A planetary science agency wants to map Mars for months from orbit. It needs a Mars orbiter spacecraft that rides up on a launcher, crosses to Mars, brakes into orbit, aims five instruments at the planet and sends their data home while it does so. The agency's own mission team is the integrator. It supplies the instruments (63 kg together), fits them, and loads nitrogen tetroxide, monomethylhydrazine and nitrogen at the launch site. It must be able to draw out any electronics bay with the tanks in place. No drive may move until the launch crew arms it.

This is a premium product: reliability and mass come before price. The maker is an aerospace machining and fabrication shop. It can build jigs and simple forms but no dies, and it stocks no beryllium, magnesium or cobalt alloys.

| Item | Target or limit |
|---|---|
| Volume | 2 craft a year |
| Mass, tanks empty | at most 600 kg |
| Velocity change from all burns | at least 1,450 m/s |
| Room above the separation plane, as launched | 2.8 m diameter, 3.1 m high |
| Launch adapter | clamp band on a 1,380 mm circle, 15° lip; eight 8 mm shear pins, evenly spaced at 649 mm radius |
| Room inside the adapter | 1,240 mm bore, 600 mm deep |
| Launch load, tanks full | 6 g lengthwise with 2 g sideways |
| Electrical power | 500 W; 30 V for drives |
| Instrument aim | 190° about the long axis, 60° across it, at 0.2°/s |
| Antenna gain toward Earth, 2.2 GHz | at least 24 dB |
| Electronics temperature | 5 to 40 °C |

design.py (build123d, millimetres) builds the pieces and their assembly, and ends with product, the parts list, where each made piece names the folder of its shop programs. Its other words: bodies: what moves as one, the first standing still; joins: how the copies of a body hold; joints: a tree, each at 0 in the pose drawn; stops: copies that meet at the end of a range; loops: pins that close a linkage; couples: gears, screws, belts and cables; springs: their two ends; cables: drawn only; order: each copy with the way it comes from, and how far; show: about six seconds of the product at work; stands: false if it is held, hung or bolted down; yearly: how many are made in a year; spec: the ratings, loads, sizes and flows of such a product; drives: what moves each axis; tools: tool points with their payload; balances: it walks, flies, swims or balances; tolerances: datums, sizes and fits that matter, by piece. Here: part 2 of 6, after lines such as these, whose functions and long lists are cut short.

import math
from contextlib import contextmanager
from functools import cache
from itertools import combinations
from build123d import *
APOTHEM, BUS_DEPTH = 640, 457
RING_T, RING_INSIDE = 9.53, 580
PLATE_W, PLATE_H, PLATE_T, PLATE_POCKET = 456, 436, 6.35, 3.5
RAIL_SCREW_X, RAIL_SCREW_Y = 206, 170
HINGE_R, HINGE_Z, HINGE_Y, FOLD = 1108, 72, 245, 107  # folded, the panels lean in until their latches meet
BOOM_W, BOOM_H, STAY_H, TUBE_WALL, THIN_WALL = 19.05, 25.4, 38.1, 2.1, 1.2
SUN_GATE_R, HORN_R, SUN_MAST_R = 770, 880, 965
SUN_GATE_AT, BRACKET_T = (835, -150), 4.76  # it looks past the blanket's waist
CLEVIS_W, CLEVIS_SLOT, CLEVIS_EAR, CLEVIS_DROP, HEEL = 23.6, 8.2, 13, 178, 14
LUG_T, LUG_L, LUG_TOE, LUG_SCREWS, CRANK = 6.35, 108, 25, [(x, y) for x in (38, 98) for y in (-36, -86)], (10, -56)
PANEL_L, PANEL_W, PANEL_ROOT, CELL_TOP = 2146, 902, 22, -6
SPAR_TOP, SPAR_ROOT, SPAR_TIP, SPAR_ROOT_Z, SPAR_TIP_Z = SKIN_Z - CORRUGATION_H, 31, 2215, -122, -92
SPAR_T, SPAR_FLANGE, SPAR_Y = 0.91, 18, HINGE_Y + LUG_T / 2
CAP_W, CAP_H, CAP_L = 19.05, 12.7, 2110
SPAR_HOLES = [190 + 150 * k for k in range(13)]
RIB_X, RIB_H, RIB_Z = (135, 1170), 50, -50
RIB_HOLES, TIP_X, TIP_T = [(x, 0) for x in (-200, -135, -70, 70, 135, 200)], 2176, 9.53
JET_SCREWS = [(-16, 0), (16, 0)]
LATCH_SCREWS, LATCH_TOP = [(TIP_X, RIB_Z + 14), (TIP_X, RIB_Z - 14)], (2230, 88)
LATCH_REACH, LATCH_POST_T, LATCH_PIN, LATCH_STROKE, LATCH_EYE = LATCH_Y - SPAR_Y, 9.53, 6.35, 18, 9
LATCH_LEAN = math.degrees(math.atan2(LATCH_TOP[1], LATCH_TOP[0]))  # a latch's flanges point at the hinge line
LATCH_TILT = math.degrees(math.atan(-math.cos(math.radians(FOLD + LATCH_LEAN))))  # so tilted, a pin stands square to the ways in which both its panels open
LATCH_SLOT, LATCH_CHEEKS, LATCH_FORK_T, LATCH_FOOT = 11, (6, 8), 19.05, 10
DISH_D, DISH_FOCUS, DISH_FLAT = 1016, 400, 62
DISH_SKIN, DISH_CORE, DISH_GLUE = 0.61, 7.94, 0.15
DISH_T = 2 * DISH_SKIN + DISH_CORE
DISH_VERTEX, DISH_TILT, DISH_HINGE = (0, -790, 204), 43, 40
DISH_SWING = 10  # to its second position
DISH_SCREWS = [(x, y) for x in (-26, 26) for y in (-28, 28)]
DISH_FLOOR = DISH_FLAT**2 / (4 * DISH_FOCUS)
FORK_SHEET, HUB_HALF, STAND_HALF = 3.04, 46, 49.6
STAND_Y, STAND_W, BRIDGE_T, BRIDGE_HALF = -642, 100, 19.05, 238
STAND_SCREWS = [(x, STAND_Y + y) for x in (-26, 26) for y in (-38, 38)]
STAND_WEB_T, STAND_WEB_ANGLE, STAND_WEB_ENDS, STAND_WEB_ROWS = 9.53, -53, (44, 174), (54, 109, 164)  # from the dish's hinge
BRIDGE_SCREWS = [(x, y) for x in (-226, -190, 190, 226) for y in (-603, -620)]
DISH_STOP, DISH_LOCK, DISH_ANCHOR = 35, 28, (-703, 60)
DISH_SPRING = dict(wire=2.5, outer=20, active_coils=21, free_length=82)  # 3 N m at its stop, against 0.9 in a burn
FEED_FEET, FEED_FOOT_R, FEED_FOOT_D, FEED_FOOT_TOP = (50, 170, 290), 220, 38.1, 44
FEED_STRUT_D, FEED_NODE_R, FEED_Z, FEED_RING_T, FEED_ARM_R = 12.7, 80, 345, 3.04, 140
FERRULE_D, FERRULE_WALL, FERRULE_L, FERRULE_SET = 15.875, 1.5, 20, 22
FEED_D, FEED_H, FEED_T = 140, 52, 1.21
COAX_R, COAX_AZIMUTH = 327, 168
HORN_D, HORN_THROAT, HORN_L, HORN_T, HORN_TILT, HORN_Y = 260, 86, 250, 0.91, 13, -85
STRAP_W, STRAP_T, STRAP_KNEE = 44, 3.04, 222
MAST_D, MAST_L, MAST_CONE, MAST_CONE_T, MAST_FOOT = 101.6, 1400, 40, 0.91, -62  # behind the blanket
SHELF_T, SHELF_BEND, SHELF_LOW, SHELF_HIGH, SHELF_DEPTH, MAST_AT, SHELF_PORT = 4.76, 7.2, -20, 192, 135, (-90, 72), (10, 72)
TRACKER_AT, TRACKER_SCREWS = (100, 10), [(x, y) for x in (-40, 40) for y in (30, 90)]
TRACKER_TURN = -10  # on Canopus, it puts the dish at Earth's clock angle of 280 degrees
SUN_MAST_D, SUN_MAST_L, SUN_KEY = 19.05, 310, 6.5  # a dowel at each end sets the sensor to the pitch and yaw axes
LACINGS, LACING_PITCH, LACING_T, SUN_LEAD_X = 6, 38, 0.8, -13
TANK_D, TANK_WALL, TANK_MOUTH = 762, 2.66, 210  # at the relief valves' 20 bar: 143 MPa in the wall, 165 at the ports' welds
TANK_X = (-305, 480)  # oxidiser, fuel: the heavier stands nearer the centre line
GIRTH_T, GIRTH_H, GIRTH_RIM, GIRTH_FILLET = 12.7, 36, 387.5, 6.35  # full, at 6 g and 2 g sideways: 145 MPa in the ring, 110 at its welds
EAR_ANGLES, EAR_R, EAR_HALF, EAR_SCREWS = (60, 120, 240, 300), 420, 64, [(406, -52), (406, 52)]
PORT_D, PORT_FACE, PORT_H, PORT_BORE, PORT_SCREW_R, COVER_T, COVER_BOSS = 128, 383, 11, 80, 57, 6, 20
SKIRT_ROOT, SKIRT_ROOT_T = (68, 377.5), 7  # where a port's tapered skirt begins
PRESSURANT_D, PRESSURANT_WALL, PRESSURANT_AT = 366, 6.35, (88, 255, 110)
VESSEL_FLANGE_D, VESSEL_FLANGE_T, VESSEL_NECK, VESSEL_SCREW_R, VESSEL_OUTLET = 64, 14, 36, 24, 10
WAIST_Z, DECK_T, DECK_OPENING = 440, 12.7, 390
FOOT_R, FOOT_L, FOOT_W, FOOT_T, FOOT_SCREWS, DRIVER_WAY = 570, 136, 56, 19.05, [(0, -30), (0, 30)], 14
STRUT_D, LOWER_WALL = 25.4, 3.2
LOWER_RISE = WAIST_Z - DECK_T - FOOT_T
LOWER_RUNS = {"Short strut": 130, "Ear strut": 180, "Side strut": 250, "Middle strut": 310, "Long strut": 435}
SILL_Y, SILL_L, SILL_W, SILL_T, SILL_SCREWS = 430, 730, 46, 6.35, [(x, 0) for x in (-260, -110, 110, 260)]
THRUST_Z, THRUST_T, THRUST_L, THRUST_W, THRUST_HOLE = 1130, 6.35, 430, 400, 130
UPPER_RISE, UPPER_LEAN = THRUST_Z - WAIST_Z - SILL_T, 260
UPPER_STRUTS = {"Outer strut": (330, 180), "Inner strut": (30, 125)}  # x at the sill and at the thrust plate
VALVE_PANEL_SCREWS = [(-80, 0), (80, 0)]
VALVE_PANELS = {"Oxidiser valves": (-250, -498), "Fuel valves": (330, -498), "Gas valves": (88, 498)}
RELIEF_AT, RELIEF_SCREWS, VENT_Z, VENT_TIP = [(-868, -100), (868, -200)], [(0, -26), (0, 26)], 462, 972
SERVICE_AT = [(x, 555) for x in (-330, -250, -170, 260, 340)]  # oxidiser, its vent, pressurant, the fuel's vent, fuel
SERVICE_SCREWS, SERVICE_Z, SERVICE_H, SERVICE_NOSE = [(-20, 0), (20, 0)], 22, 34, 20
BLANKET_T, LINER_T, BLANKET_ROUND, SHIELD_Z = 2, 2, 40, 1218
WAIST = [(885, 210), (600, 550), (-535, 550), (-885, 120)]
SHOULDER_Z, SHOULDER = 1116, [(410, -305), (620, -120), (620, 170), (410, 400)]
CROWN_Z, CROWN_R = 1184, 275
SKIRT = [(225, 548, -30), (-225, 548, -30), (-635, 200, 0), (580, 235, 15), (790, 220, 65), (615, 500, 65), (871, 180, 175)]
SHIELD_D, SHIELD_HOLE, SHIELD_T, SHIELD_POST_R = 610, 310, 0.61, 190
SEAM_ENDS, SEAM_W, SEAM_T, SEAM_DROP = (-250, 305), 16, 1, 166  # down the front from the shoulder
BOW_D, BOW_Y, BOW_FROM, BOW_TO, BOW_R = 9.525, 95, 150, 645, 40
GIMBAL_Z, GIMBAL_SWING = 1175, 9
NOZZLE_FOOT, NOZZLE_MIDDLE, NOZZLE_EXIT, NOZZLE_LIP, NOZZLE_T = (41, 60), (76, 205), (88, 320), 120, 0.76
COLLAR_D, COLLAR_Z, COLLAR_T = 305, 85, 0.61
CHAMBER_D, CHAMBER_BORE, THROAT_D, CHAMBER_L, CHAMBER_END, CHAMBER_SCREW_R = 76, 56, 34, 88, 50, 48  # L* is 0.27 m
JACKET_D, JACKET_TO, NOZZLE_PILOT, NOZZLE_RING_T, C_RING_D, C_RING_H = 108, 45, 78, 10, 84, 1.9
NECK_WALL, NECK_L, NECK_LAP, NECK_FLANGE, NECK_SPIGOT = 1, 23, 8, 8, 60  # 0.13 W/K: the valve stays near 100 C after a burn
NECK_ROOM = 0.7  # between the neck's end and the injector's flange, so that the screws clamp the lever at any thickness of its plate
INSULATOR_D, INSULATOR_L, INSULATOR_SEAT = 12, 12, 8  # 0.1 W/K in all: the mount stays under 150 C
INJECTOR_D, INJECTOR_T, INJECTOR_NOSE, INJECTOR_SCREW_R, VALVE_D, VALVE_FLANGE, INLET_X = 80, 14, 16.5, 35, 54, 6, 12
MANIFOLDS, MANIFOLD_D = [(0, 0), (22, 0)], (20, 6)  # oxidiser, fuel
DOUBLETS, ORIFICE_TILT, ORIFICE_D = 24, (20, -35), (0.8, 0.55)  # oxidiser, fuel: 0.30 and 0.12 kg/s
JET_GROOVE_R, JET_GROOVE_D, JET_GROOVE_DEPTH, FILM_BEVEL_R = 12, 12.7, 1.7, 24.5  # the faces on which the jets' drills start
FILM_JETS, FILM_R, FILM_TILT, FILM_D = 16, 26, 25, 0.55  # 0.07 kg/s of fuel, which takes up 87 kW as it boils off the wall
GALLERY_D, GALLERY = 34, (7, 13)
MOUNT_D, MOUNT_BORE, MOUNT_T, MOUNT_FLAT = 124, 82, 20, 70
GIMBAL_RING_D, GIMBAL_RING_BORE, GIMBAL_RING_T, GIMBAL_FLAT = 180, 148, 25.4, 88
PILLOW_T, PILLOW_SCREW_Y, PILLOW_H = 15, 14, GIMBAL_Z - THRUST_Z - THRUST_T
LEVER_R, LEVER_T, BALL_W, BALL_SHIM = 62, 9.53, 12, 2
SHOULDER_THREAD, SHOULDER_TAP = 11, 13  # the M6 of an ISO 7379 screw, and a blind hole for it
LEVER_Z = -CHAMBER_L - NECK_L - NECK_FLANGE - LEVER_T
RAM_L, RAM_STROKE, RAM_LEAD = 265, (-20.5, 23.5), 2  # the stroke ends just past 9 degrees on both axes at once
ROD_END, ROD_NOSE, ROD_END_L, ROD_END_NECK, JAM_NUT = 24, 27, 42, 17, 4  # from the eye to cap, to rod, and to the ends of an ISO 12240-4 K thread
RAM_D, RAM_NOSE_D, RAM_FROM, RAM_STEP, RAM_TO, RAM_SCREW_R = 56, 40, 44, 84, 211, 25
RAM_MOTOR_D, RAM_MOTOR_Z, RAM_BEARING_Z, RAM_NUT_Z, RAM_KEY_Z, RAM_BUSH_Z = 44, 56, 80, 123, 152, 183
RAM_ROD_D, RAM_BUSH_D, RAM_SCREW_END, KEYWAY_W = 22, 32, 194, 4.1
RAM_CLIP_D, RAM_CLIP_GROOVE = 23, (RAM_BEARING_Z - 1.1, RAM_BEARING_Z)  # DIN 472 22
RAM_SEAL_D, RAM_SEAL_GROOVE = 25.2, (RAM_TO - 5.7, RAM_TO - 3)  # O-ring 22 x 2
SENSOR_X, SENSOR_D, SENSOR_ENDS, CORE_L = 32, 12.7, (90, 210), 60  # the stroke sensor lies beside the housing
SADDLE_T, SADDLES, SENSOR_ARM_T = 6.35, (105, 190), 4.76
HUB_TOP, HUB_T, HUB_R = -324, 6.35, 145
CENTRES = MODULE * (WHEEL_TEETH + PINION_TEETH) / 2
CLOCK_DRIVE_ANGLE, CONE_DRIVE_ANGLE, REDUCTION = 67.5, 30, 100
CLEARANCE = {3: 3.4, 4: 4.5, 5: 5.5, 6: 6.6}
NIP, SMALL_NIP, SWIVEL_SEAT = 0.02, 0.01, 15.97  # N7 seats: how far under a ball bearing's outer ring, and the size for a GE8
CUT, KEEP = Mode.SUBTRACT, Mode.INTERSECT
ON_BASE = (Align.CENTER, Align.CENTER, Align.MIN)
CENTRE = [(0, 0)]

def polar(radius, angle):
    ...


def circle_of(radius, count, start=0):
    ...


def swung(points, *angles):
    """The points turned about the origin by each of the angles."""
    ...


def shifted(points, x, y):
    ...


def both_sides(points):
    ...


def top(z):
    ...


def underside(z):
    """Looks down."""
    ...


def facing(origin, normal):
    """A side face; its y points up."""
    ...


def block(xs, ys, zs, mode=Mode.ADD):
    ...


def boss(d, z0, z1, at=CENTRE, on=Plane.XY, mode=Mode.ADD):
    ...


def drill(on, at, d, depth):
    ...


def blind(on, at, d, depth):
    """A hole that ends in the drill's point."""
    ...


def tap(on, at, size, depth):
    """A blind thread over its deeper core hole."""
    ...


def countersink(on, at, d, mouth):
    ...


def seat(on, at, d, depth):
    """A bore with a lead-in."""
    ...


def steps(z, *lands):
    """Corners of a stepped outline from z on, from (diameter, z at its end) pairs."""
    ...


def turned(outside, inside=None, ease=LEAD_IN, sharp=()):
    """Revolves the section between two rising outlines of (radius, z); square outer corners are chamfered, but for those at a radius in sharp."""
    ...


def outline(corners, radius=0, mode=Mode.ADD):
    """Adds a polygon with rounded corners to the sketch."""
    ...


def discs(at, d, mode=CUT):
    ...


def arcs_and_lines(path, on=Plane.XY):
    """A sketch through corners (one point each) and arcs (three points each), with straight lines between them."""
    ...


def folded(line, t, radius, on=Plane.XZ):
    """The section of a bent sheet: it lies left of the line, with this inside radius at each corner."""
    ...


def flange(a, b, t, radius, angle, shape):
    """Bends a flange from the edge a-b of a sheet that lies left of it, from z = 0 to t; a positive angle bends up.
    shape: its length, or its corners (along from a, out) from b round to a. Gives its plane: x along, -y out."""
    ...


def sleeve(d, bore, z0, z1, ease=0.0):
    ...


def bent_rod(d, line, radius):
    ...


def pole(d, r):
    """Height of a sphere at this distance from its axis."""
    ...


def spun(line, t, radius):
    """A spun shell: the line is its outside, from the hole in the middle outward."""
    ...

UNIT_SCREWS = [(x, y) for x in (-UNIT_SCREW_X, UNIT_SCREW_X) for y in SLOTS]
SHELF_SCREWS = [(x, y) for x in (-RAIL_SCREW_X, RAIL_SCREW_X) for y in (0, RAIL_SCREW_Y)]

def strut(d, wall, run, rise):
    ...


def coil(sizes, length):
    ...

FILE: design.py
def make_left_spar():
    """A web that tapers toward the tip, with a row of lightening holes; a bonded cap makes it a channel."""
    high, root, tip = SPAR_TOP - 1 - SPAR_T, (SPAR_ROOT, SPAR_ROOT_Z), (SPAR_TIP, SPAR_TIP_Z)
    low = lambda x: root[1] + (tip[1] - root[1]) * (x - SPAR_ROOT) / (SPAR_TIP - SPAR_ROOT)
    skin_end = PANEL_ROOT + PANEL_L
    with BuildPart() as spar:
        with BuildSketch():
            outline([root, tip, (SPAR_TIP, high - 3), (skin_end, high - 3), (skin_end, high), (SPAR_ROOT, high)])
            for x in SPAR_HOLES:
                discs([(x, (high + low(x)) / 2)], round(0.6 * (high - low(x))))
            discs(LUG_SCREWS + LATCH_SCREWS, CLEARANCE[4])
        extrude(amount=SPAR_T)
        flange((skin_end, high), (SPAR_ROOT, high), SPAR_T, 1, 90, SPAR_FLANGE)
    return spar.part


def make_right_spar():
    with BuildPart() as spar:
        mirror(make_left_spar(), Plane.XY)
    return spar.part


def make_spar_cap():
    with BuildPart() as cap:
        with BuildSketch():
            outline([(0, 0), (CAP_W, 0), (CAP_W, THIN_WALL), (THIN_WALL, THIN_WALL), (THIN_WALL, CAP_H), (0, CAP_H)])
        extrude(amount=CAP_L)
    return cap.part


def make_panel_rib():
    """Cross beam between the spars"""
    x, y = SPAR_Y - 1 - SPAR_T, RIB_H / 2
    with BuildPart() as rib:
        with BuildSketch():
            Rectangle(2 * x, 2 * y)
            discs(RIB_HOLES, 28)
        extrude(amount=SPAR_T)
        for side in (-1, 1):
            flange((side * (x - 24), side * y), (-side * (x - 24), side * y), SPAR_T, 1, 90, 10)
            flange((side * x, -side * y), (side * x, side * y), SPAR_T, 1, 90, 22)
    return rib.part


def make_tip_beam():
    """Carries the jets, and ties the two latch posts together."""
    half = SPAR_Y - LATCH_POST_T
    with BuildPart() as beam:
        with BuildSketch():
            Rectangle(2 * half, RIB_H)
            discs(RIB_HOLES, 36)
            discs(JET_SCREWS, CLEARANCE[4])
        extrude(amount=TIP_T / 2, both=True)
        for side in (-1, 1):
            tap(facing((side * half, 0, 0), (side, 0, 0)), [(z - RIB_Z, 0) for _, z in LATCH_SCREWS], 4, 12)
    return beam.part


def make_hinge_lug():
    with BuildPart() as lug:
        with BuildSketch():
            outline([(-HEEL, -70), (28, -97), (LUG_L, -97), (LUG_L, -22), (18, -22), (18, 6), (-2, LUG_TOE), (-HEEL, LUG_TOE)], 2)
            discs(CENTRE, SWIVEL_SEAT)
            discs([CRANK], CLEARANCE[6])
            discs(LUG_SCREWS, 4)
            discs([(68, -61)], 36)
        extrude(amount=LUG_T / 2, both=True)
        countersink(top(LUG_T / 2), CENTRE, SWIVEL_SEAT, 16.6)
    return lug.part


def make_latch_post():
    """Stands on a spar's end. One post of a panel carries a latch fork, the other the boost damper whose eye goes into the next panel's fork."""
    x, y = LATCH_TOP[0] - LATCH_SCREWS[1][0], LATCH_TOP[1] - LATCH_SCREWS[1][1]
    with BuildPart() as post:
        with BuildSketch():
            outline([(-7, -12), (34, -12), (46, 44), (x + 22, y - 12), (x + 22, y + 12), (x - 24, y + 12), (-7, 56)], 3)
            discs([(0, z - LATCH_SCREWS[1][1]) for _, z in LATCH_SCREWS], CLEARANCE[4])
            discs(shifted(swung(PULLER_SCREWS, LATCH_LEAN), x, y), CLEARANCE[4])
        extrude(amount=LATCH_POST_T)
    return post.part


LATCH_SEAT = LATCH_SLOT / 2 + LATCH_CHEEKS[1]


def make_latch_fork():
    """Reaches out along y from its post. The pin goes through both cheeks and the eye between them, so that only the puller on the thick cheek parts them."""
    head = Pos(0, LATCH_REACH) * Rot(0, 0, -LATCH_TILT)
    low, arm = -LATCH_SLOT / 2 - LATCH_CHEEKS[0], 7
    jaws = [(LATCH_SEAT, -34), (LATCH_SEAT, 21), (0, 21), (0, 11), (low, 11), (low, -30)]
    with BuildPart() as fork:
        with BuildSketch() as section:
            outline([(-arm, LATCH_FOOT), (-20, LATCH_FOOT), (-20, 0), (20, 0), (20, LATCH_FOOT), (arm, LATCH_FOOT),
                     *shifted(swung(jaws, -LATCH_TILT), 0, LATCH_REACH), (-arm - 4, LATCH_REACH - 55)])
            fillet([v for v in section.vertices() if abs(v.X) < arm + 5 and 1 < v.Y < LATCH_REACH - 50], 5.5)
            with Locations(head):
                SlotOverall(54, LATCH_SLOT, rotation=90, mode=CUT)
        extrude(amount=LATCH_FORK_T / 2, both=True)
        drill(Plane.XZ, PULLER_SCREWS, 4, LATCH_FOOT + 1)
        cheek = Plane(head * Location(facing((LATCH_SEAT, 0, 0), (1, 0, 0))))
        drill(cheek, PULLER_SCREWS, 4, LATCH_CHEEKS[1])
        drill(cheek, CENTRE, LATCH_PIN + 0.15, LATCH_SEAT - low)
    return fork.part


# ================================================================ antennas
def parabola(r):
    return r * r / (4 * DISH_FOCUS)


def dish_layer(front, back, hole=0):
    """The layer of the dish between these two depths behind its face. A skin is flat within DISH_FLAT, round its hole."""
    def behind(r, depth):
        slope = math.atan(r / (2 * DISH_FOCUS))
        return r + depth * math.sin(slope), parabola(r) - depth * math.cos(slope)

    radii = [DISH_FLAT + (DISH_D / 2 - DISH_FLAT) * k / 4 for k in range(5)]
    near, far = ([behind(r, depth) for r in radii] for depth in (front, back))
    with BuildPart() as layer:
        with BuildSketch(Plane.XZ):
            with BuildLine():
                for k in (0, 2):
                    ThreePointArc(*near[k:k + 3])
                    ThreePointArc(*far[k:k + 3])
                Line(near[-1], far[-1])
                Polyline(near[0], *[(hole / 2, near[0][1]), (hole / 2, far[0][1])] * (hole > 0), far[0])
            make_face()
        revolve(axis=Axis.Z)
        if hole:
            drill(top(DISH_FLOOR + 1), DISH_SCREWS, CLEARANCE[4], DISH_T + 2)
        drill(top(parabola(COAX_R) + 10), [polar(COAX_R, COAX_AZIMUTH)], 12, 30)
    return layer.part


def make_dish():
    """The face of a honeycomb sandwich."""
    return dish_layer(0, DISH_SKIN, 10)


def make_dish_core():
    return dish_layer(DISH_SKIN + DISH_GLUE, DISH_SKIN + DISH_CORE - DISH_GLUE)


def make_dish_back():
    return dish_layer(DISH_SKIN + DISH_CORE, DISH_T, 10)


def make_dish_insert():
    """Solid middle of the sandwich, which the hub's screws clamp"""
    with BuildPart() as insert:
        with BuildSketch():
            Circle(DISH_FLAT - 1)
            discs(DISH_SCREWS, CLEARANCE[4])
        extrude(amount=DISH_CORE)
    return insert.part


def make_dish_hub():
    """A fork behind the dish"""
    x, y = HUB_HALF - 2 * FORK_SHEET, 42
    hinge = DISH_HINGE + DISH_FLOOR - DISH_T - 2 * FORK_SHEET
    with BuildPart() as hub:
        with BuildSketch():
            Rectangle(2 * x, 2 * y)
            discs(DISH_SCREWS, CLEARANCE[4])
        extrude(amount=FORK_SHEET)
        for side in (-1, 1):
            shape = [(2 * y + 5, 20), (2 * y + 5, hinge + 10), (y + 10, hinge + DISH_LOCK + 10), (y - 10, hinge + DISH_LOCK + 10), (-5, hinge + 10), (-5, 20)]
            cheek = flange((side * x, -side * y), (side * x, side * y), FORK_SHEET, FORK_SHEET, -90, shape)
            boss(8, 0, FORK_SHEET, [(y, -hinge), (y - side * DISH_STOP, -hinge)], cheek, CUT)
            boss(5.5, 0, FORK_SHEET, [(y, -hinge - DISH_LOCK)], cheek, CUT)
    return hub.part


# y and z of the dish's hinge, stop pin and lock pin
DISH_PIVOT = Vector(*DISH_VERTEX[1:]) + Vector(*polar(DISH_HINGE, DISH_TILT - 90))
DISH_STOP_AT = DISH_PIVOT + Vector(*polar(DISH_STOP, DISH_TILT + 180))
DISH_LOCK_AT = DISH_PIVOT + Vector(*polar(DISH_LOCK, DISH_TILT - 90))
DISH_SPRING_L = (DISH_STOP_AT - Vector(*DISH_ANCHOR)).length - 8
PULLER_SCREWS = [(-15, 0), (15, 0)]


def make_dish_stand():
    """Carries the dish's hinge; the curved slots set its two positions"""
    x, y = STAND_HALF - 2 * FORK_SHEET, STAND_W / 2
    profile = [(STAND_Y - y, 33), (-718, 46), (-808, 140), (-775, 192), (-742, 192), (STAND_Y - y, 105), (STAND_Y + y, 50)]
    with BuildPart() as stand:
        with BuildSketch():
            Rectangle(2 * x, 2 * y)
            discs([(sx, sy - STAND_Y) for sx, sy in STAND_SCREWS], CLEARANCE[5])
        extrude(amount=FORK_SHEET)
        for side in (-1, 1):
            shape = [(y + side * (py - STAND_Y), pz - BRIDGE_T - 2 * FORK_SHEET) for py, pz in profile[::-side]]
            flange((side * x, -side * y), (side * x, side * y), FORK_SHEET, FORK_SHEET, 90, shape)
        with BuildSketch(Plane.YZ.shift_origin((0, -STAND_Y, -BRIDGE_T))):
            discs([DISH_PIVOT, DISH_ANCHOR], 8, Mode.ADD)
            discs([DISH_LOCK_AT], 5.5, Mode.ADD)
            discs([DISH_PIVOT + Vector(*polar(row, STAND_WEB_ANGLE)) for row in STAND_WEB_ROWS], CLEARANCE[4], Mode.ADD)
            discs([DISH_LOCK_AT + Vector(*p) for p in PULLER_SCREWS], 3, Mode.ADD)
            swing = lambda r: [DISH_PIVOT + Vector(*polar(DISH_STOP + r, DISH_TILT + 180 + DISH_SWING * k / 2)) for k in range(3)]
            add(arcs_and_lines([swing(4.1), swing(-4.1)[::-1]]))
            discs(swing(0)[::2], 8, Mode.ADD)
        extrude(amount=STAND_HALF, both=True, mode=CUT)
    return stand.part


def make_stand_web():
    """Joins the stand's cheeks from their root to the hinge, so that they take a side load as one beam"""
    half, (near, far) = STAND_HALF - FORK_SHEET, STAND_WEB_ENDS
    with BuildPart() as web:
        with BuildSketch():
            outline([(-half, near), (half, near), (half, far), (-half, far)])
            discs([(0, (a + b) / 2) for a, b in zip(STAND_WEB_ROWS, STAND_WEB_ROWS[1:])], 40)
        extrude(amount=STAND_WEB_T / 2, both=True)
        for side in (-1, 1):
            tap(facing((side * half, 0, 0), (side, 0, 0)), [(side * row, 0) for row in STAND_WEB_ROWS], 4, 11)
    return web.part


def make_stand_clamp():
    """Backs the stand's foot from cheek to cheek"""
    with BuildPart() as clamp:
        with BuildSketch():
            RectangleRounded(2 * (STAND_HALF - 2 * FORK_SHEET) - 1, STAND_W, 3)
            discs(shifted(STAND_SCREWS, 0, -STAND_Y), CLEARANCE[5])
        extrude(amount=PLATE_T)
    return clamp.part


def make_stand_beam():
    """Takes the dish's moment to the two corner posts"""
    front, back = STAND_Y - STAND_W / 2, STAND_Y + STAND_W / 2
    side = [(STAND_HALF, front), (BRIDGE_HALF, -APOTHEM), (BRIDGE_HALF, back)]
    with BuildPart() as beam:
        with BuildSketch():
            outline(side + [(-x, y) for x, y in side[::-1]], 6)
            discs(BRIDGE_SCREWS, CLEARANCE[6])
            discs(STAND_SCREWS, 5)
        extrude(amount=BRIDGE_T)
    return beam.part


def make_dish_pin():
    end = 2 * STAND_HALF + 0.2
    with BuildPart() as pin:  # the groove takes a DIN 6799 6 clip
        turned(steps(-3, (12, 0), (7.95, end), (6, end + 0.8), (7.95, end + 3)), ease=0.4)
    return pin.part


def make_dish_spring():
    return coil(DISH_SPRING, DISH_SPRING_L)


FEED_FOOT_SLOPE = math.degrees(math.atan(FEED_FOOT_R / (2 * DISH_FOCUS)))
FEED_FOOT_H = FEED_FOOT_TOP - parabola(FEED_FOOT_R) - 0.3
FEED_STRUT_FOOT, FEED_STRUT_HEAD = Vector(FEED_FOOT_R, 9), Vector(*polar(FEED_NODE_R, 52))
FEED_RUN, FEED_RISE = (FEED_STRUT_HEAD - FEED_STRUT_FOOT).length, FEED_Z - FEED_FOOT_TOP


def make_feed_foot():
    with BuildPart() as foot:
        boss(FEED_FOOT_D, -10, FEED_FOOT_H)
        split(bisect_by=Plane((0, 0, 0), z_dir=Vector(0, 0, 1).rotate(Axis.Y, -FEED_FOOT_SLOPE)), keep=Keep.TOP)
    return foot.part


def make_feed_strut():
    return strut(FEED_STRUT_D, THIN_WALL, FEED_RUN, FEED_RISE)


def make_feed_ring():
    """Its triangular arm holds the coaxial line."""
    with BuildPart() as ring:
        with BuildSketch():
            Circle(FEED_D / 2 + 2)
            with PolarLocations(FEED_NODE_R - 4, 3, 60):
                RectangleRounded(32, 44, 8)
            outline(swung([(30, -84), (FEED_ARM_R + 22, 0), (30, 84)], 120), 6)
            outline(swung([(FEED_D / 2 + 2, -42), (FEED_ARM_R - 8, 0), (FEED_D / 2 + 2, 42)], 120), 4, CUT)
            discs([polar(FEED_ARM_R, 120)], 12)
            Circle(FEED_D / 2 - 9, mode=CUT)
        extrude(amount=FEED_RING_T)
    return ring.part


def make_strut_ferrule():
    return sleeve(FERRULE_D, FERRULE_D - 2 * FERRULE_WALL, 0, FERRULE_L)


FEED_CUP = [(6, 0), (FEED_D / 2, 0), (FEED_D / 2, FEED_H)]
HORN = [(6, 0), (HORN_THROAT / 2, 0), (HORN_D / 2 - 6, HORN_L - 14), (HORN_D / 2 - 2, HORN_L - 12), (HORN_D / 2, HORN_L)]
MAST_FLARE = [(MAST_D / 2 - 4, 0), (MAST_D / 2 + 4, 0), (MAST_D / 2 + 36, MAST_CONE)]
HORN_SCREWS = [(0, -26), (0, 26)]


def make_feed_cup():
    return spun(FEED_CUP, FEED_T, 5)


def make_horn():
    with BuildPart() as horn:
        add(spun(HORN, HORN_T, 2))
        drill(top(HORN_T), HORN_SCREWS, CLEARANCE[4], HORN_T)
    return horn.part


HORN_DROP = (STRAP_KNEE - HORN_Y) * math.tan(math.radians(HORN_TILT))
HORN_SEAT = Pos(0, HORN_Y, -STRAP_T - HORN_DROP) * Rot(180 + HORN_TILT, 0, 0)


def make_horn_strap():
    """Hangs under two booms and aims the horn"""
    end, bottom = HINGE_Y + 12, -145
    depth = (STRAP_KNEE - bottom) * math.tan(math.radians(HORN_TILT))
    line = [(-end, -STRAP_T), (-STRAP_KNEE, -STRAP_T), (bottom, -STRAP_T - depth), (STRAP_KNEE, -STRAP_T), (end, -STRAP_T)]
    with BuildPart() as strap:
        extrude(folded(line, STRAP_T, 4, Plane.YZ), STRAP_W / 2, both=True)
        drill(top(0), [(0, -HINGE_Y), (0, HINGE_Y)], CLEARANCE[5], STRAP_T)
        drill(Plane(HORN_SEAT), HORN_SCREWS, CLEARANCE[4], STRAP_T)
        drill(Plane(HORN_SEAT), CENTRE, 12, STRAP_T)
    return strap.part


def shelf_plate():
    """A frame on a bay plate, with a shelf bent out from its lower edge."""
    x, bend = RAIL_SCREW_X + 7, SHELF_BEND + SHELF_T
    with BuildSketch() as frame:
        outline([(-x, SHELF_LOW + bend), (x, SHELF_LOW + bend), (x, SHELF_HIGH - bend), (-x, SHELF_HIGH - bend)])
        discs(SHELF_SCREWS, CLEARANCE[4])
        discs([(sx, sy) for sx, sy in UNIT_SCREWS if sy > 0], 12)
        with Locations((0, 90)):
            RectangleRounded(250, 130, 20, mode=CUT)
    extrude(frame.sketch, SHELF_T)
    flange((-x + 25, SHELF_LOW + bend), (x - 25, SHELF_LOW + bend), SHELF_T, SHELF_BEND, 90, SHELF_DEPTH)


def make_antenna_shelf():
    """On the rear bay: carries the low-gain mast"""
    edge = SHELF_HIGH - SHELF_BEND - SHELF_T
    with BuildPart() as shelf:
        shelf_plate()
        flange((MAST_AT[0] + 70, edge), (MAST_AT[0] - 70, edge), SHELF_T, SHELF_BEND, 90, SHELF_DEPTH)
        drill(Plane.XZ.offset(-SHELF_LOW), [MAST_AT], MAST_D + 0.2, SHELF_HIGH - SHELF_LOW)
        drill(Plane.XZ.offset(-SHELF_LOW), [SHELF_PORT], 12, SHELF_T)
    return shelf.part


def make_tracker_shelf():
    with BuildPart() as shelf:
        shelf_plate()
        drill(Plane.XZ.offset(-SHELF_LOW), shifted(swung(TRACKER_SCREWS, -TRACKER_TURN), *TRACKER_AT), CLEARANCE[5], SHELF_T)
    return shelf.part


def make_mast():
    return sleeve(MAST_D, MAST_D - 2 * THIN_WALL, 0, MAST_L)


def make_mast_cone():
    return spun(MAST_FLARE, MAST_CONE_T, 2)


def threaded_spacer(d, length, size):
    with BuildPart() as spacer:
        boss(d, 0, length)
        for end in (top(length), underside(0)):
            tap(end, CENTRE, size, 12)
    return spacer.part


def make_sensor_mast():
    with BuildPart() as mast:
        add(threaded_spacer(SUN_MAST_D, SUN_MAST_L, 5))
        for end in (top(SUN_MAST_L), underside(0)):
            blind(end, [(SUN_KEY, 0)], 2.98, 7.5)
    return mast.part


def make_lacing():
    """Wound once round the Sun sensor's mast, then round mast and lead together."""
    with BuildPart() as loop:
        with BuildSketch():
            for grown, mode in ((LACING_T, Mode.ADD), (0, CUT)):
                large, small = SUN_MAST_D / 2 + grown, 2.3 + grown
                angle = 180 - math.degrees(math.acos((large - small) / -SUN_LEAD_X))
                add(arcs_and_lines([[polar(large, a) for a in (-angle, 0, angle)], shifted([polar(small, a) for a in (angle, 180, -angle)], SUN_LEAD_X, 0)]), mode=mode)
            Circle(SUN_MAST_D / 2 + LACING_T - 0.1)
            Circle(SUN_MAST_D / 2, mode=CUT)
        extrude(amount=3)
    return loop.part


GATE_SCREWS = [(SUN_GATE_R, -HINGE_Y), (HORN_R, -HINGE_Y)]


def make_gate_bracket():
    with BuildPart() as bracket:
        with BuildSketch():
            outline(GATE_SCREWS + [SUN_GATE_AT])
            offset(amount=12)
            discs(GATE_SCREWS + [SUN_GATE_AT], CLEARANCE[5])
        extrude(amount=BRACKET_T)
    return bracket.part


# ================================================================ propulsion module
def make_truss_foot():
    with BuildPart() as foot:
        with BuildSketch():
            RectangleRounded(FOOT_W, FOOT_L, 12)
        extrude(amount=FOOT_T)
        tap(underside(0), FOOT_SCREWS, 6, 12)
    return foot.part


def make_short_strut():
    return strut(STRUT_D, LOWER_WALL, LOWER_RUNS["Short strut"], LOWER_RISE)


def make_ear_strut():
    return strut(STRUT_D, LOWER_WALL, LOWER_RUNS["Ear strut"], LOWER_RISE)


def make_side_strut():
    return strut(STRUT_D, LOWER_WALL, LOWER_RUNS["Side strut"], LOWER_RISE)


def make_middle_strut():
    return strut(STRUT_D, LOWER_WALL, LOWER_RUNS["Middle strut"], LOWER_RISE)


def make_long_strut():
    return strut(STRUT_D, LOWER_WALL, LOWER_RUNS["Long strut"], LOWER_RISE)


UPPER_RUNS = {name: math.hypot(foot - head, UPPER_LEAN) for name, (foot, head) in UPPER_STRUTS.items()}


def make_outer_strut():
    return strut(STRUT_D, TUBE_WALL, UPPER_RUNS["Outer strut"], UPPER_RISE)


def make_inner_strut():
    return strut(STRUT_D, TUBE_WALL, UPPER_RUNS["Inner strut"], UPPER_RISE)


VESSEL_SCREWS = circle_of(VESSEL_SCREW_R, 4, 45)
DECK_WINDOWS = [(-800, 40, 130), *both_sides([(-740, 205, 90), (-680, 295, 56), (-520, 512, 90), (-410, 513, 96), (-85, 513, 96), (490, 513, 96), (592, 512, 80), (805, 305, 50)])]


def make_tank_deck():
    """Carries the tanks by their girth lugs, and spreads the blanket's waist."""
    x, y, _ = PRESSURANT_AT
    with BuildPart() as deck:
        with BuildSketch():
            outline(both_sides(WAIST))
            offset(amount=math.sqrt((BLANKET_ROUND - BLANKET_T - LINER_T)**2 - DECK_T**2) - 0.3)
            discs([(tx, 0) for tx in TANK_X], 2 * DECK_OPENING)
            with Locations((x, 0)):
                Rectangle(80, 240, mode=CUT)
            for wx, wy, d in DECK_WINDOWS:
                discs([(wx, wy)], d)
            for tx in TANK_X:
                discs(shifted(swung(EAR_SCREWS, *EAR_ANGLES), tx, 0), 6)
            for side in (-1, 1):
                discs(shifted(SILL_SCREWS, 0, side * SILL_Y), 6)
                discs(shifted(VESSEL_SCREWS, x, side * y), CLEARANCE[6])
                discs([(x, side * y)], 10)
                discs([(x, side * 350)], 70)
            for at in VALVE_PANELS.values():
                discs(shifted(VALVE_PANEL_SCREWS, *at), 5)
            for at in RELIEF_AT:
                discs(shifted(RELIEF_SCREWS, *at), 5)
            for at in SERVICE_AT:
                discs(shifted(SERVICE_SCREWS, *at), 5)
        extrude(amount=DECK_T)
    return deck.part

def make_truss_sill():
    with BuildPart() as sill:
        with BuildSketch():
            RectangleRounded(SILL_L, SILL_W, 10)
            discs(SILL_SCREWS, CLEARANCE[6])
        extrude(amount=SILL_T)
    return sill.part


PILLOW_X = GIMBAL_FLAT + 0.5
RAM_ANCHORS = [(LEVER_R + RAM_L, 0), (0, LEVER_R + RAM_L)]
PILLOW_SCREWS = [(side * (PILLOW_X + PILLOW_T / 2), y) for side in (-1, 1) for y in (-PILLOW_SCREW_Y, PILLOW_SCREW_Y)]
SHIELD_POSTS = circle_of(SHIELD_POST_R, 4, 45)


def make_thrust_plate():
    reach = LEVER_R + RAM_L
    with BuildPart() as plate:
        with BuildSketch():
            RectangleRounded(THRUST_L, THRUST_W, 25)
            for angle in (0, 90):
                outline(swung([(190, -75), (reach + 6, -19), (reach + 6, 19), (190, 75)], angle))
            discs(RAM_ANCHORS, 40, Mode.ADD)
            Circle(THRUST_HOLE / 2, mode=CUT)
            discs([(-165, 0), (165, 0), (0, -140), (0, 140)], 80)
            discs(RAM_ANCHORS, CLEARANCE[6])
            discs(PILLOW_SCREWS, CLEARANCE[5])
            discs(SHIELD_POSTS, CLEARANCE[4])
        extrude(amount=THRUST_T)
    return plate.part


def make_tank_half():
    with BuildPart() as half:
        with BuildSketch(Plane.XZ) as section:
            Circle(TANK_D / 2)
            Circle(TANK_D / 2 - TANK_WALL, mode=CUT)
            with Locations((TANK_MOUTH / 2, GIRTH_H / 2)):
                Rectangle(TANK_D, TANK_D, align=Align.MIN, mode=KEEP)
        revolve(section.sketch, Axis.Z)
    return half.part


GIRTH_IN, GIRTH_OUT = pole(TANK_D - 2 * TANK_WALL, GIRTH_H / 2), pole(TANK_D, GIRTH_H / 2)


def make_girth_ring():
    """Its two lips are as thick as the shells, which are butt welded to them right through and X-rayed. The flange between them spreads the ears' load."""
    lip, flange_z = GIRTH_H / 2, GIRTH_T / 2
    with BuildPart() as ring:
        with BuildSketch() as plan:
            Circle(GIRTH_RIM)
            for angle in EAR_ANGLES:
                outline(swung(both_sides([(EAR_R - 60, EAR_HALF + 20), (EAR_R, EAR_HALF)]), angle), 8)
            fillet([v for v in plan.vertices() if abs(math.hypot(v.X, v.Y) - GIRTH_RIM) < 0.01 and abs(v.Y) > 1], 12)
            Circle(GIRTH_OUT, mode=CUT)
            discs(swung(EAR_SCREWS, *EAR_ANGLES), CLEARANCE[6])
        extrude(amount=flange_z, both=True)
        with BuildSketch(Plane.XZ):
            outline(both_sides([(GIRTH_IN, lip), (GIRTH_OUT + GIRTH_FILLET, lip)]))
            for side in (-1, 1):
                with Locations((GIRTH_OUT + GIRTH_FILLET, side * (flange_z + lip))):
                    SlotOverall(2 * lip, 2 * GIRTH_FILLET, rotation=90, mode=CUT)
        revolve(axis=Axis.Z)
    return ring.part


PORT_SCREWS = circle_of(PORT_SCREW_R, 6, 30)


def make_tank_port():
    """A polar boss. Its skirt tapers to the wall's thickness, and is butt welded where the shell no longer bends."""
    rim, (root_r, root_z) = TANK_MOUTH / 2 - 0.1, SKIRT_ROOT
    outer, inner = pole(TANK_D, rim), pole(TANK_D - 2 * TANK_WALL, rim)
    with BuildPart() as port:
        turned([(rim, inner), (rim, outer), SKIRT_ROOT, (PORT_D / 2, PORT_FACE)],
               [(rim - 0.5, inner), (root_r, root_z - SKIRT_ROOT_T), *steps(PORT_FACE - PORT_H, (PORT_BORE, PORT_FACE))], sharp=(rim,))
        tap(top(PORT_FACE), PORT_SCREWS, 4, 7)
    return port.part


def make_tank_cover():
    """Gas inlet on top of a tank, propellant outlet under it; the groove takes a 76 x 2 O-ring."""
    head = COVER_T + COVER_BOSS
    with BuildPart() as cover:
        turned(steps(-9, (PORT_BORE - 0.06, -6), (PORT_BORE - 3.2, -3.3), (PORT_BORE - 0.06, 0), (PORT_D, COVER_T), (36, head)),
               steps(-9, (25.5, 1), (12, head - 3)) + [(0, head - 3), (0, head)], ease=0.4)
        drill(top(COVER_T), PORT_SCREWS, CLEARANCE[4], COVER_T)
        drill(Plane.YZ.offset(18), [(0, head - 10)], 9.6, 18)  # its 9.5 mm line is brazed in
        drill(Plane.ZX.offset(18), [(head - 10, 0)], 6.4, 18)  # and so is the 6.35 mm line from its service valve
    return cover.part


STANDPIPE_D, STANDPIPE_L, STANDPIPE_CAP_LAND, STANDPIPE_SPIGOT = 25.4, 725, 6, 4
STANDPIPE_HOLE, STANDPIPE_HOLES = 4.5, [(0, 20 + 25 * k) for k in range(28)]  # 17 bar presses the bladder into them with 4 MPa


def make_standpipe():
    with BuildPart() as pipe:
        add(sleeve(STANDPIPE_D, STANDPIPE_D - 2 * THIN_WALL, 0, STANDPIPE_L))
        drill(Plane.YZ.offset(13), STANDPIPE_HOLES, STANDPIPE_HOLE, 26)
    return pipe.part


def make_standpipe_cap():
    """A smooth dome, on which the bladder of an empty tank comes to lie."""
    with BuildPart() as cap:
        turned(steps(-STANDPIPE_SPIGOT, (STANDPIPE_D - 2 * THIN_WALL - 0.1, 0), (STANDPIPE_D, STANDPIPE_CAP_LAND)), sharp=(STANDPIPE_D / 2,))
        with Locations((0, 0, STANDPIPE_CAP_LAND)):
            Sphere(STANDPIPE_D / 2, arc_size1=0, align=ON_BASE)
    return cap.part


VENT_FROM = abs(RELIEF_AT[0][0]) + 12


def make_relief_vent():
    """Blows off to both sides, so that it gives no thrust."""
    length = VENT_TIP - VENT_FROM
    with BuildPart() as vent:
        turned(steps(0, (15.9, length - 14), (28, length)), steps(0, (12, length - 3)) + [(0, length - 3), (0, length)], sharp=(6,))
        drill(Plane.YZ.offset(14), [(0, length - 7)], 5.5, 28)
    return vent.part


# ================================================================ blanket
@cache
def envelope(inset):
    """The blanket's shape, this far under its outside."""
    corners = [(x, y, WAIST_Z) for x, y in both_sides(WAIST)] + both_sides(SKIRT)
    corners += [(side * x, y, SHOULDER_Z) for x, y in SHOULDER for side in (-1, 1)]
    corners += [(x, y, CROWN_Z) for x, y in circle_of(CROWN_R, 12, 15)]
    return offset(ConvexPolyhedron(corners, align=None, mode=Mode.PRIVATE), BLANKET_ROUND - inset, kind=Kind.ARC, mode=Mode.PRIVATE)


def blanket_between(z0, z1, inset, t):
    outside, inside = envelope(inset), envelope(inset + t)
    with BuildPart() as blanket:
        add(outside)
        add(inside, mode=CUT)
        block((-1000, 1000), (-1000, 1000), (z0, z1), KEEP)
        for x, y in RELIEF_AT if z1 > VENT_Z else ():
            drill(facing((math.copysign(VENT_TIP, x), y, VENT_Z), (x, 0, 0)), CENTRE, 19, 90)
        for x, y in SERVICE_AT if z1 > VENT_Z else ():
            drill(facing((x, y + 50, WAIST_Z + SERVICE_Z), (0, 1, 0)), CENTRE, 19, 50)
    return blanket.part


def make_blanket():
    """Glass cloth, against sunlight and dust; the liner under it insulates."""
    return blanket_between(WAIST_Z, SHIELD_Z, 0, BLANKET_T)


def make_seam_tape():
    """Covers the seam across the blanket's front."""
    with BuildPart() as tape:
        block(SEAM_ENDS, (-SEAM_W / 2, SEAM_W / 2), (0, SEAM_T))
    return tape.part


def make_blanket_skirt():
    return blanket_between(0, WAIST_Z, 0, BLANKET_T)


def make_blanket_liner():
    return blanket_between(WAIST_Z, SHIELD_Z, BLANKET_T, LINER_T)


def make_skirt_liner():
    return blanket_between(0, WAIST_Z, BLANKET_T, LINER_T)


BOW = [(BOW_FROM, -BOW_Y, 0), (BOW_TO, -BOW_Y, 0), (BOW_TO, BOW_Y, 0), (BOW_FROM, BOW_Y, 0)]


def make_blanket_bow():
    return bent_rod(BOW_D, BOW, BOW_R)


def make_heat_shield():
    with BuildPart() as shield:
        with BuildSketch():
            Circle(SHIELD_D / 2)
            Circle(SHIELD_HOLE / 2, mode=CUT)
            discs(SHIELD_POSTS, CLEARANCE[4])
        extrude(amount=SHIELD_T)
    return shield.part


SHIELD_POST_L = SHIELD_Z - THRUST_Z - THRUST_T


def make_shield_post():
    return threaded_spacer(12.7, SHIELD_POST_L, 4)


# ================================================================ engine and gimbal
CHAMBER_SCREWS, INJECTOR_SCREWS = circle_of(CHAMBER_SCREW_R, 4, 45), circle_of(INJECTOR_SCREW_R, 4, 45)
COLLAR_FROM = MOUNT_T / 2 + INSULATOR_L
JACKET_FROM = COLLAR_FROM + COLLAR_T
THROAT_HALF, NECK_D = 4, CHAMBER_BORE + 2 * NECK_WALL


def gas_wall(z):
    """One cone runs from the throat through the nozzle ring to the foot of the bell."""
    foot_r, foot_z = NOZZLE_FOOT
    return THROAT_D / 2 + (foot_r - THROAT_D / 2) * (z - THROAT_HALF) / (foot_z - THROAT_HALF), z


def make_chamber():
    """Cooled from inside: its thick wall leads the throat's heat back to the barrel, where the fuel film boils it away."""
    barrel = steps(-CHAMBER_L, (NECK_D + 0.1, NECK_LAP - CHAMBER_L), (CHAMBER_BORE, -30))
    with BuildPart() as chamber:
        turned(steps(-CHAMBER_L, (CHAMBER_D, JACKET_FROM), (JACKET_D, JACKET_TO), (NOZZLE_PILOT - 0.06, CHAMBER_END)),
               [*barrel, (THROAT_D / 2, -THROAT_HALF), gas_wall(THROAT_HALF), gas_wall(CHAMBER_END)])
        drill(top(JACKET_TO), CHAMBER_SCREWS, CLEARANCE[5], JACKET_TO - JACKET_FROM)
    return chamber.part


def make_chamber_neck():
    """Furnace brazed into the chamber. The fuel film wets its thin wall, which keeps the copper's heat from injector and valve"""
    end, seat_z = LEVER_Z + NECK_ROOM, LEVER_Z + LEVER_T
    with BuildPart() as neck:
        turned(steps(end, (NECK_SPIGOT, seat_z), (INJECTOR_D, seat_z + NECK_FLANGE), (NECK_D, NECK_LAP - CHAMBER_L)), steps(end, (CHAMBER_BORE, NECK_LAP - CHAMBER_L)))
        drill(top(seat_z + NECK_FLANGE), INJECTOR_SCREWS, 4, NECK_FLANGE)
    return neck.part


def make_nozzle_ring():
    """Screwed down on a metal C-ring; its lip tapers to the bell's wall, and is TIG butt welded to it."""
    (foot_r, foot_z), face, floor = NOZZLE_FOOT, JACKET_TO + NOZZLE_RING_T, CHAMBER_END + 0.2
    with BuildPart() as ring:
        turned(steps(JACKET_TO, (JACKET_D, face), (2 * (foot_r + NOZZLE_T), foot_z)),
               [*steps(JACKET_TO, (C_RING_D, JACKET_TO + C_RING_H), (NOZZLE_PILOT, floor)), gas_wall(floor), NOZZLE_FOOT], sharp=(NOZZLE_PILOT / 2,))
        drill(top(face), CHAMBER_SCREWS, 5, NOZZLE_RING_T)
    return ring.part


def make_nozzle():
    (foot_r, foot_z), (exit_r, exit_z), t = NOZZLE_FOOT, NOZZLE_EXIT, NOZZLE_T
    wall = [(foot_r, foot_z + t), NOZZLE_MIDDLE, (exit_r, exit_z + t)]
    with BuildPart() as nozzle:
        with BuildSketch(Plane.XZ) as section:
            with BuildLine():
                ThreePointArc(*wall)
                ThreePointArc((foot_r + 0.75 * t, foot_z), (NOZZLE_MIDDLE[0] + t, NOZZLE_MIDDLE[1]), (exit_r + t, exit_z))
                Polyline(wall[0], NOZZLE_FOOT, (foot_r + 0.75 * t, foot_z))
                Polyline(wall[-1], (NOZZLE_LIP, exit_z + t), (NOZZLE_LIP, exit_z), (exit_r + t, exit_z))
            make_face()
            for corner, radius in ((wall[-1], 2 + t), ((exit_r + t, exit_z), 2)):
                fillet(section.vertices().sort_by_distance(corner)[0], radius)
        revolve(section.sketch, Axis.Z)
    return nozzle.part


COLLAR = [(INJECTOR_D / 2 + 0.5, 0), (58, 0), (118, COLLAR_Z - COLLAR_FROM - 2), (COLLAR_D / 2, COLLAR_Z - COLLAR_FROM)]


def make_engine_collar():
    with BuildPart() as collar:
        add(spun(COLLAR, COLLAR_T, 3))
        drill(top(COLLAR_T), CHAMBER_SCREWS, CLEARANCE[5], COLLAR_T)
    return collar.part


PORT_RING_DEPTH, DRAIN_X, DRAIN_W, DRAIN_DEPTH = 1.55, 14.5, 2, 1


def jet_ring(count, mouth, tilt, d, start=0):
    """Holes from a mouth at (radius, z) in the injector's face to the manifold under it, tilted outward."""
    radius, z = mouth
    depth = (z - GALLERY[1]) / math.cos(math.radians(tilt)) + d
    with Locations(*[Rot(0, 0, start + 360 * k / count) * Pos(radius, 0, z) * Rot(0, tilt, 0) for k in range(count)]), Locations((0, 0, -depth)):
        Cylinder(d / 2, depth + d, align=ON_BASE, mode=CUT)


def film_bevel(radius):
    """A point of the cone round the injector's face, which lies square to the film's jets."""
    return radius, INJECTOR_NOSE - (radius - FILM_BEVEL_R) * math.tan(math.radians(FILM_TILT))


def make_injector():
    """Oxidiser from the middle and fuel from the gallery meet in a ring of fine pairs, where their sideways momenta cancel.
    The pairs stand square to the wall of a round groove, and so meet at its centre, 6.35 mm from their mouths.
    More fine jets, square to the bevelled rim, lay a film of fuel on the chamber's wall. The 52 x 2 O-ring lies behind the gallery, away from the flame.
    Each manifold's mouth takes an O-ring of its own bore; a drain parts the two."""
    land, back = CHAMBER_BORE + 0.04, underside(-INJECTOR_T)
    rim, meeting = film_bevel(land / 2), (JET_GROOVE_R, INJECTOR_NOSE - JET_GROOVE_DEPTH + JET_GROOVE_D / 2)
    with BuildPart() as injector:
        turned(steps(-INJECTOR_T, (INJECTOR_D, 0), (land, 2), (CHAMBER_BORE - 3.2, 4.7), (land, GALLERY[0]), (GALLERY_D, GALLERY[1]), (land, rim[1]))
               + [film_bevel(FILM_BEVEL_R)], ease=0.4)
        with Locations((0, 0, meeting[1])):
            Torus(JET_GROOVE_R, JET_GROOVE_D / 2, mode=CUT)
        drill(top(0), INJECTOR_SCREWS, CLEARANCE[4], INJECTOR_T)
        for at, d, end in zip(MANIFOLDS, MANIFOLD_D, GALLERY[::-1]):
            drill(back, [at], d, INJECTOR_T + end)
            drill(back, [at], d + 4, PORT_RING_DEPTH)
        block((DRAIN_X - DRAIN_W / 2, DRAIN_X + DRAIN_W / 2), (-INJECTOR_D, INJECTOR_D), (-INJECTOR_T, DRAIN_DEPTH - INJECTOR_T), CUT)
        for tilt, d in zip(ORIFICE_TILT, ORIFICE_D):
            jet_ring(DOUBLETS, shifted([polar(JET_GROOVE_D / 2, -90 - tilt)], *meeting)[0], tilt, d)
        jet_ring(FILM_JETS, film_bevel(FILM_R), FILM_TILT, FILM_D, 180 / FILM_JETS)
    return injector.part


def make_engine_lever():
    """Clamped between the chamber's neck and the injector."""
    ears = [(LEVER_R, 0), (0, LEVER_R)]
    with BuildPart() as lever:
        with BuildSketch():
            Circle(INJECTOR_D / 2 + 3)
            for angle in (0, 90):
                outline(swung([(30, -22), (LEVER_R + 3, -9.4), (LEVER_R + 3, 9.4), (30, 22)], angle))
            discs(ears, 20, Mode.ADD)
            discs(CENTRE, NECK_SPIGOT + 0.3)
            discs(INJECTOR_SCREWS, CLEARANCE[4])
            discs(ears, 6)
        extrude(amount=LEVER_T)
    return lever.part


def make_engine_mount():
    """Stands clear of the chamber, which it holds between ceramic bushes; its black coat sheds the heat that passes them."""
    with BuildPart() as mount:
        with BuildSketch():
            Circle(MOUNT_D / 2)
            Rectangle(24, 2 * MOUNT_FLAT)
            fillet([v for v in vertices() if abs(v.Y) < MOUNT_FLAT - 1 and abs(v.X) < 13], 7)
            discs(CENTRE, MOUNT_BORE)
            discs(CHAMBER_SCREWS, INSULATOR_SEAT)
        extrude(amount=MOUNT_T / 2, both=True)
        for side in (-1, 1):
            tap(facing((0, side * MOUNT_FLAT, 0), (0, side, 0)), CENTRE, 6, SHOULDER_TAP)
    return mount.part


def bearing_pocket(on, depth):
    """Seat of a GE8 spherical bearing, on a lip 1 mm thick."""
    seat(on, CENTRE, SWIVEL_SEAT, depth - 1)
    drill(on, CENTRE, 14, depth)


def make_gimbal_ring():
    inside = MOUNT_FLAT + 0.5
    with BuildPart() as ring:
        with BuildSketch():
            Circle(GIMBAL_RING_D / 2)
            Rectangle(2 * GIMBAL_FLAT, 2 * GIMBAL_FLAT, mode=KEEP)
            with BuildSketch(mode=CUT):
                Circle(GIMBAL_RING_BORE / 2)
                Rectangle(GIMBAL_RING_D, 2 * inside, mode=KEEP)
                fillet([v for v in vertices() if abs(v.Y) > 1], 12)
        extrude(amount=GIMBAL_RING_T / 2, both=True)
        for side in (-1, 1):
            bearing_pocket(facing((0, side * GIMBAL_FLAT, 0), (0, side, 0)), GIMBAL_FLAT - inside)
            drill(facing((side * GIMBAL_FLAT, 0, 0), (side, 0, 0)), CENTRE, 6, 18)
    return ring.part


def make_pillow_block():
    with BuildPart() as pillow:
        with BuildSketch():
            outline([(-22, -PILLOW_H), (22, -PILLOW_H), (22, -PILLOW_H + 18), polar(15, 18), polar(15, 162), (-22, -PILLOW_H + 18)])
            Circle(15)
        extrude(amount=PILLOW_T)
        bearing_pocket(top(PILLOW_T), PILLOW_T)
        tap(Plane.XZ.offset(PILLOW_H), [(x, PILLOW_T / 2) for x in (-PILLOW_SCREW_Y, PILLOW_SCREW_Y)], 5, 11)
    return pillow.part


RAM_POST_L = THRUST_Z - GIMBAL_Z - LEVER_Z


def make_actuator_post():
    with BuildPart() as post:
        turned([(7, 0), (7, 6), (15, 46), (15, RAM_POST_L)])
        tap(underside(0), CENTRE, 6, SHOULDER_TAP)
        tap(top(RAM_POST_L), CENTRE, 6, 15)
    return post.part


RAM_SCREWS = circle_of(RAM_SCREW_R, 3, 60)


def make_actuator_housing():
    lip = RAM_BEARING_Z + 14
    with BuildPart() as housing:
        turned(steps(RAM_FROM, (RAM_D, RAM_STEP), (RAM_NOSE_D, RAM_TO)),
               steps(RAM_FROM, (RAM_MOTOR_D, RAM_MOTOR_Z + 20), (22 - SMALL_NIP, lip), (18, lip + 3), (23, RAM_BUSH_Z - 1), (RAM_BUSH_D, RAM_TO)), sharp=(9,))
        boss(RAM_CLIP_D, *RAM_CLIP_GROOVE, mode=CUT)
        tap(underside(RAM_FROM), RAM_SCREWS, 3, 7)
        drill(Plane.YZ.offset(RAM_NOSE_D / 2), [(0, RAM_KEY_Z)], 3.98, RAM_NOSE_D / 2)
    return housing.part


def make_actuator_cap():
    """The groove takes a 40 x 2 O-ring."""
    spigot = RAM_MOTOR_D - 0.05
    with BuildPart() as cap:
        turned(steps(ROD_END, (16, RAM_FROM - 6), (RAM_D, RAM_FROM), (spigot, RAM_FROM + 2.5), (RAM_MOTOR_D - 3.2, RAM_FROM + 5.2), (spigot, RAM_FROM + 8)), ease=0.4)
        tap(underside(ROD_END), CENTRE, 8, 20)
        drill(top(RAM_FROM), RAM_SCREWS, CLEARANCE[3], 6)
        drill(top(RAM_FROM + 8), [(14, 0)], 5.5, 14)  # potted lead-through
    return cap.part


def make_actuator_rod():
    """The key in its slot keeps it from turning, and ends its stroke."""
    end = RAM_L - ROD_NOSE
    with BuildPart() as rod:
        turned(steps(RAM_NUT_Z, (RAM_ROD_D - 0.05, end)), steps(RAM_NUT_Z, (15, RAM_NUT_Z + 20), (9, RAM_SCREW_END)) + [(0, RAM_SCREW_END), (0, end)])
        tap(top(end), CENTRE, 8, 18)
        with BuildSketch(Plane.YZ.offset(RAM_ROD_D / 2 - 2)):
            with Locations((0, RAM_KEY_Z - sum(RAM_STROKE) / 2)):
                SlotCenterToCenter(RAM_STROKE[1] - RAM_STROKE[0], KEYWAY_W, rotation=90)
        extrude(amount=3, mode=CUT)
    return rod.part


def make_actuator_bush():
    with BuildPart() as bush:
        turned(steps(RAM_BUSH_Z, (RAM_BUSH_D + 0.04, RAM_TO), (RAM_NOSE_D - 2, RAM_TO + 2)), steps(RAM_BUSH_Z, (RAM_ROD_D, RAM_TO + 2)))
        boss(RAM_SEAL_D, *RAM_SEAL_GROOVE, mode=CUT)
    return bush.part


def sensor_plate(d, bore, eye, eye_bore, t):
    """Reaches from the actuator's axis to the stroke sensor's."""
    with BuildPart() as plate:
        with BuildSketch():
            Circle(d / 2)
            discs([(SENSOR_X, 0)], eye, Mode.ADD)
            slope = math.degrees(math.acos((d - eye) / 2 / SENSOR_X))
            outline(both_sides([polar(d / 2, slope), *shifted([polar(eye / 2, slope)], SENSOR_X, 0)]))
            discs(CENTRE, bore)
            discs([(SENSOR_X, 0)], eye_bore)
        extrude(amount=t)
    return plate.part


def make_sensor_saddle():
    return sensor_plate(RAM_NOSE_D + 10, RAM_NOSE_D + 0.3, SENSOR_D + 10, SENSOR_D + 0.3, SADDLE_T)


def make_sensor_arm():
    """Clamped on the rod by the jam nut; it moves the sensor's core."""
    return sensor_plate(RAM_ROD_D, 8.4, 14, CLEARANCE[4], SENSOR_ARM_T)


# ================================================================ scan platform
BEAM_H = HUB_TOP - HUB_T + BUS_DEPTH - RING_T
CLOCK_DRIVE_AT = polar(CENTRES, CLOCK_DRIVE_ANGLE)
CONE_DRIVE_AT = polar(CENTRES, CONE_DRIVE_ANGLE)
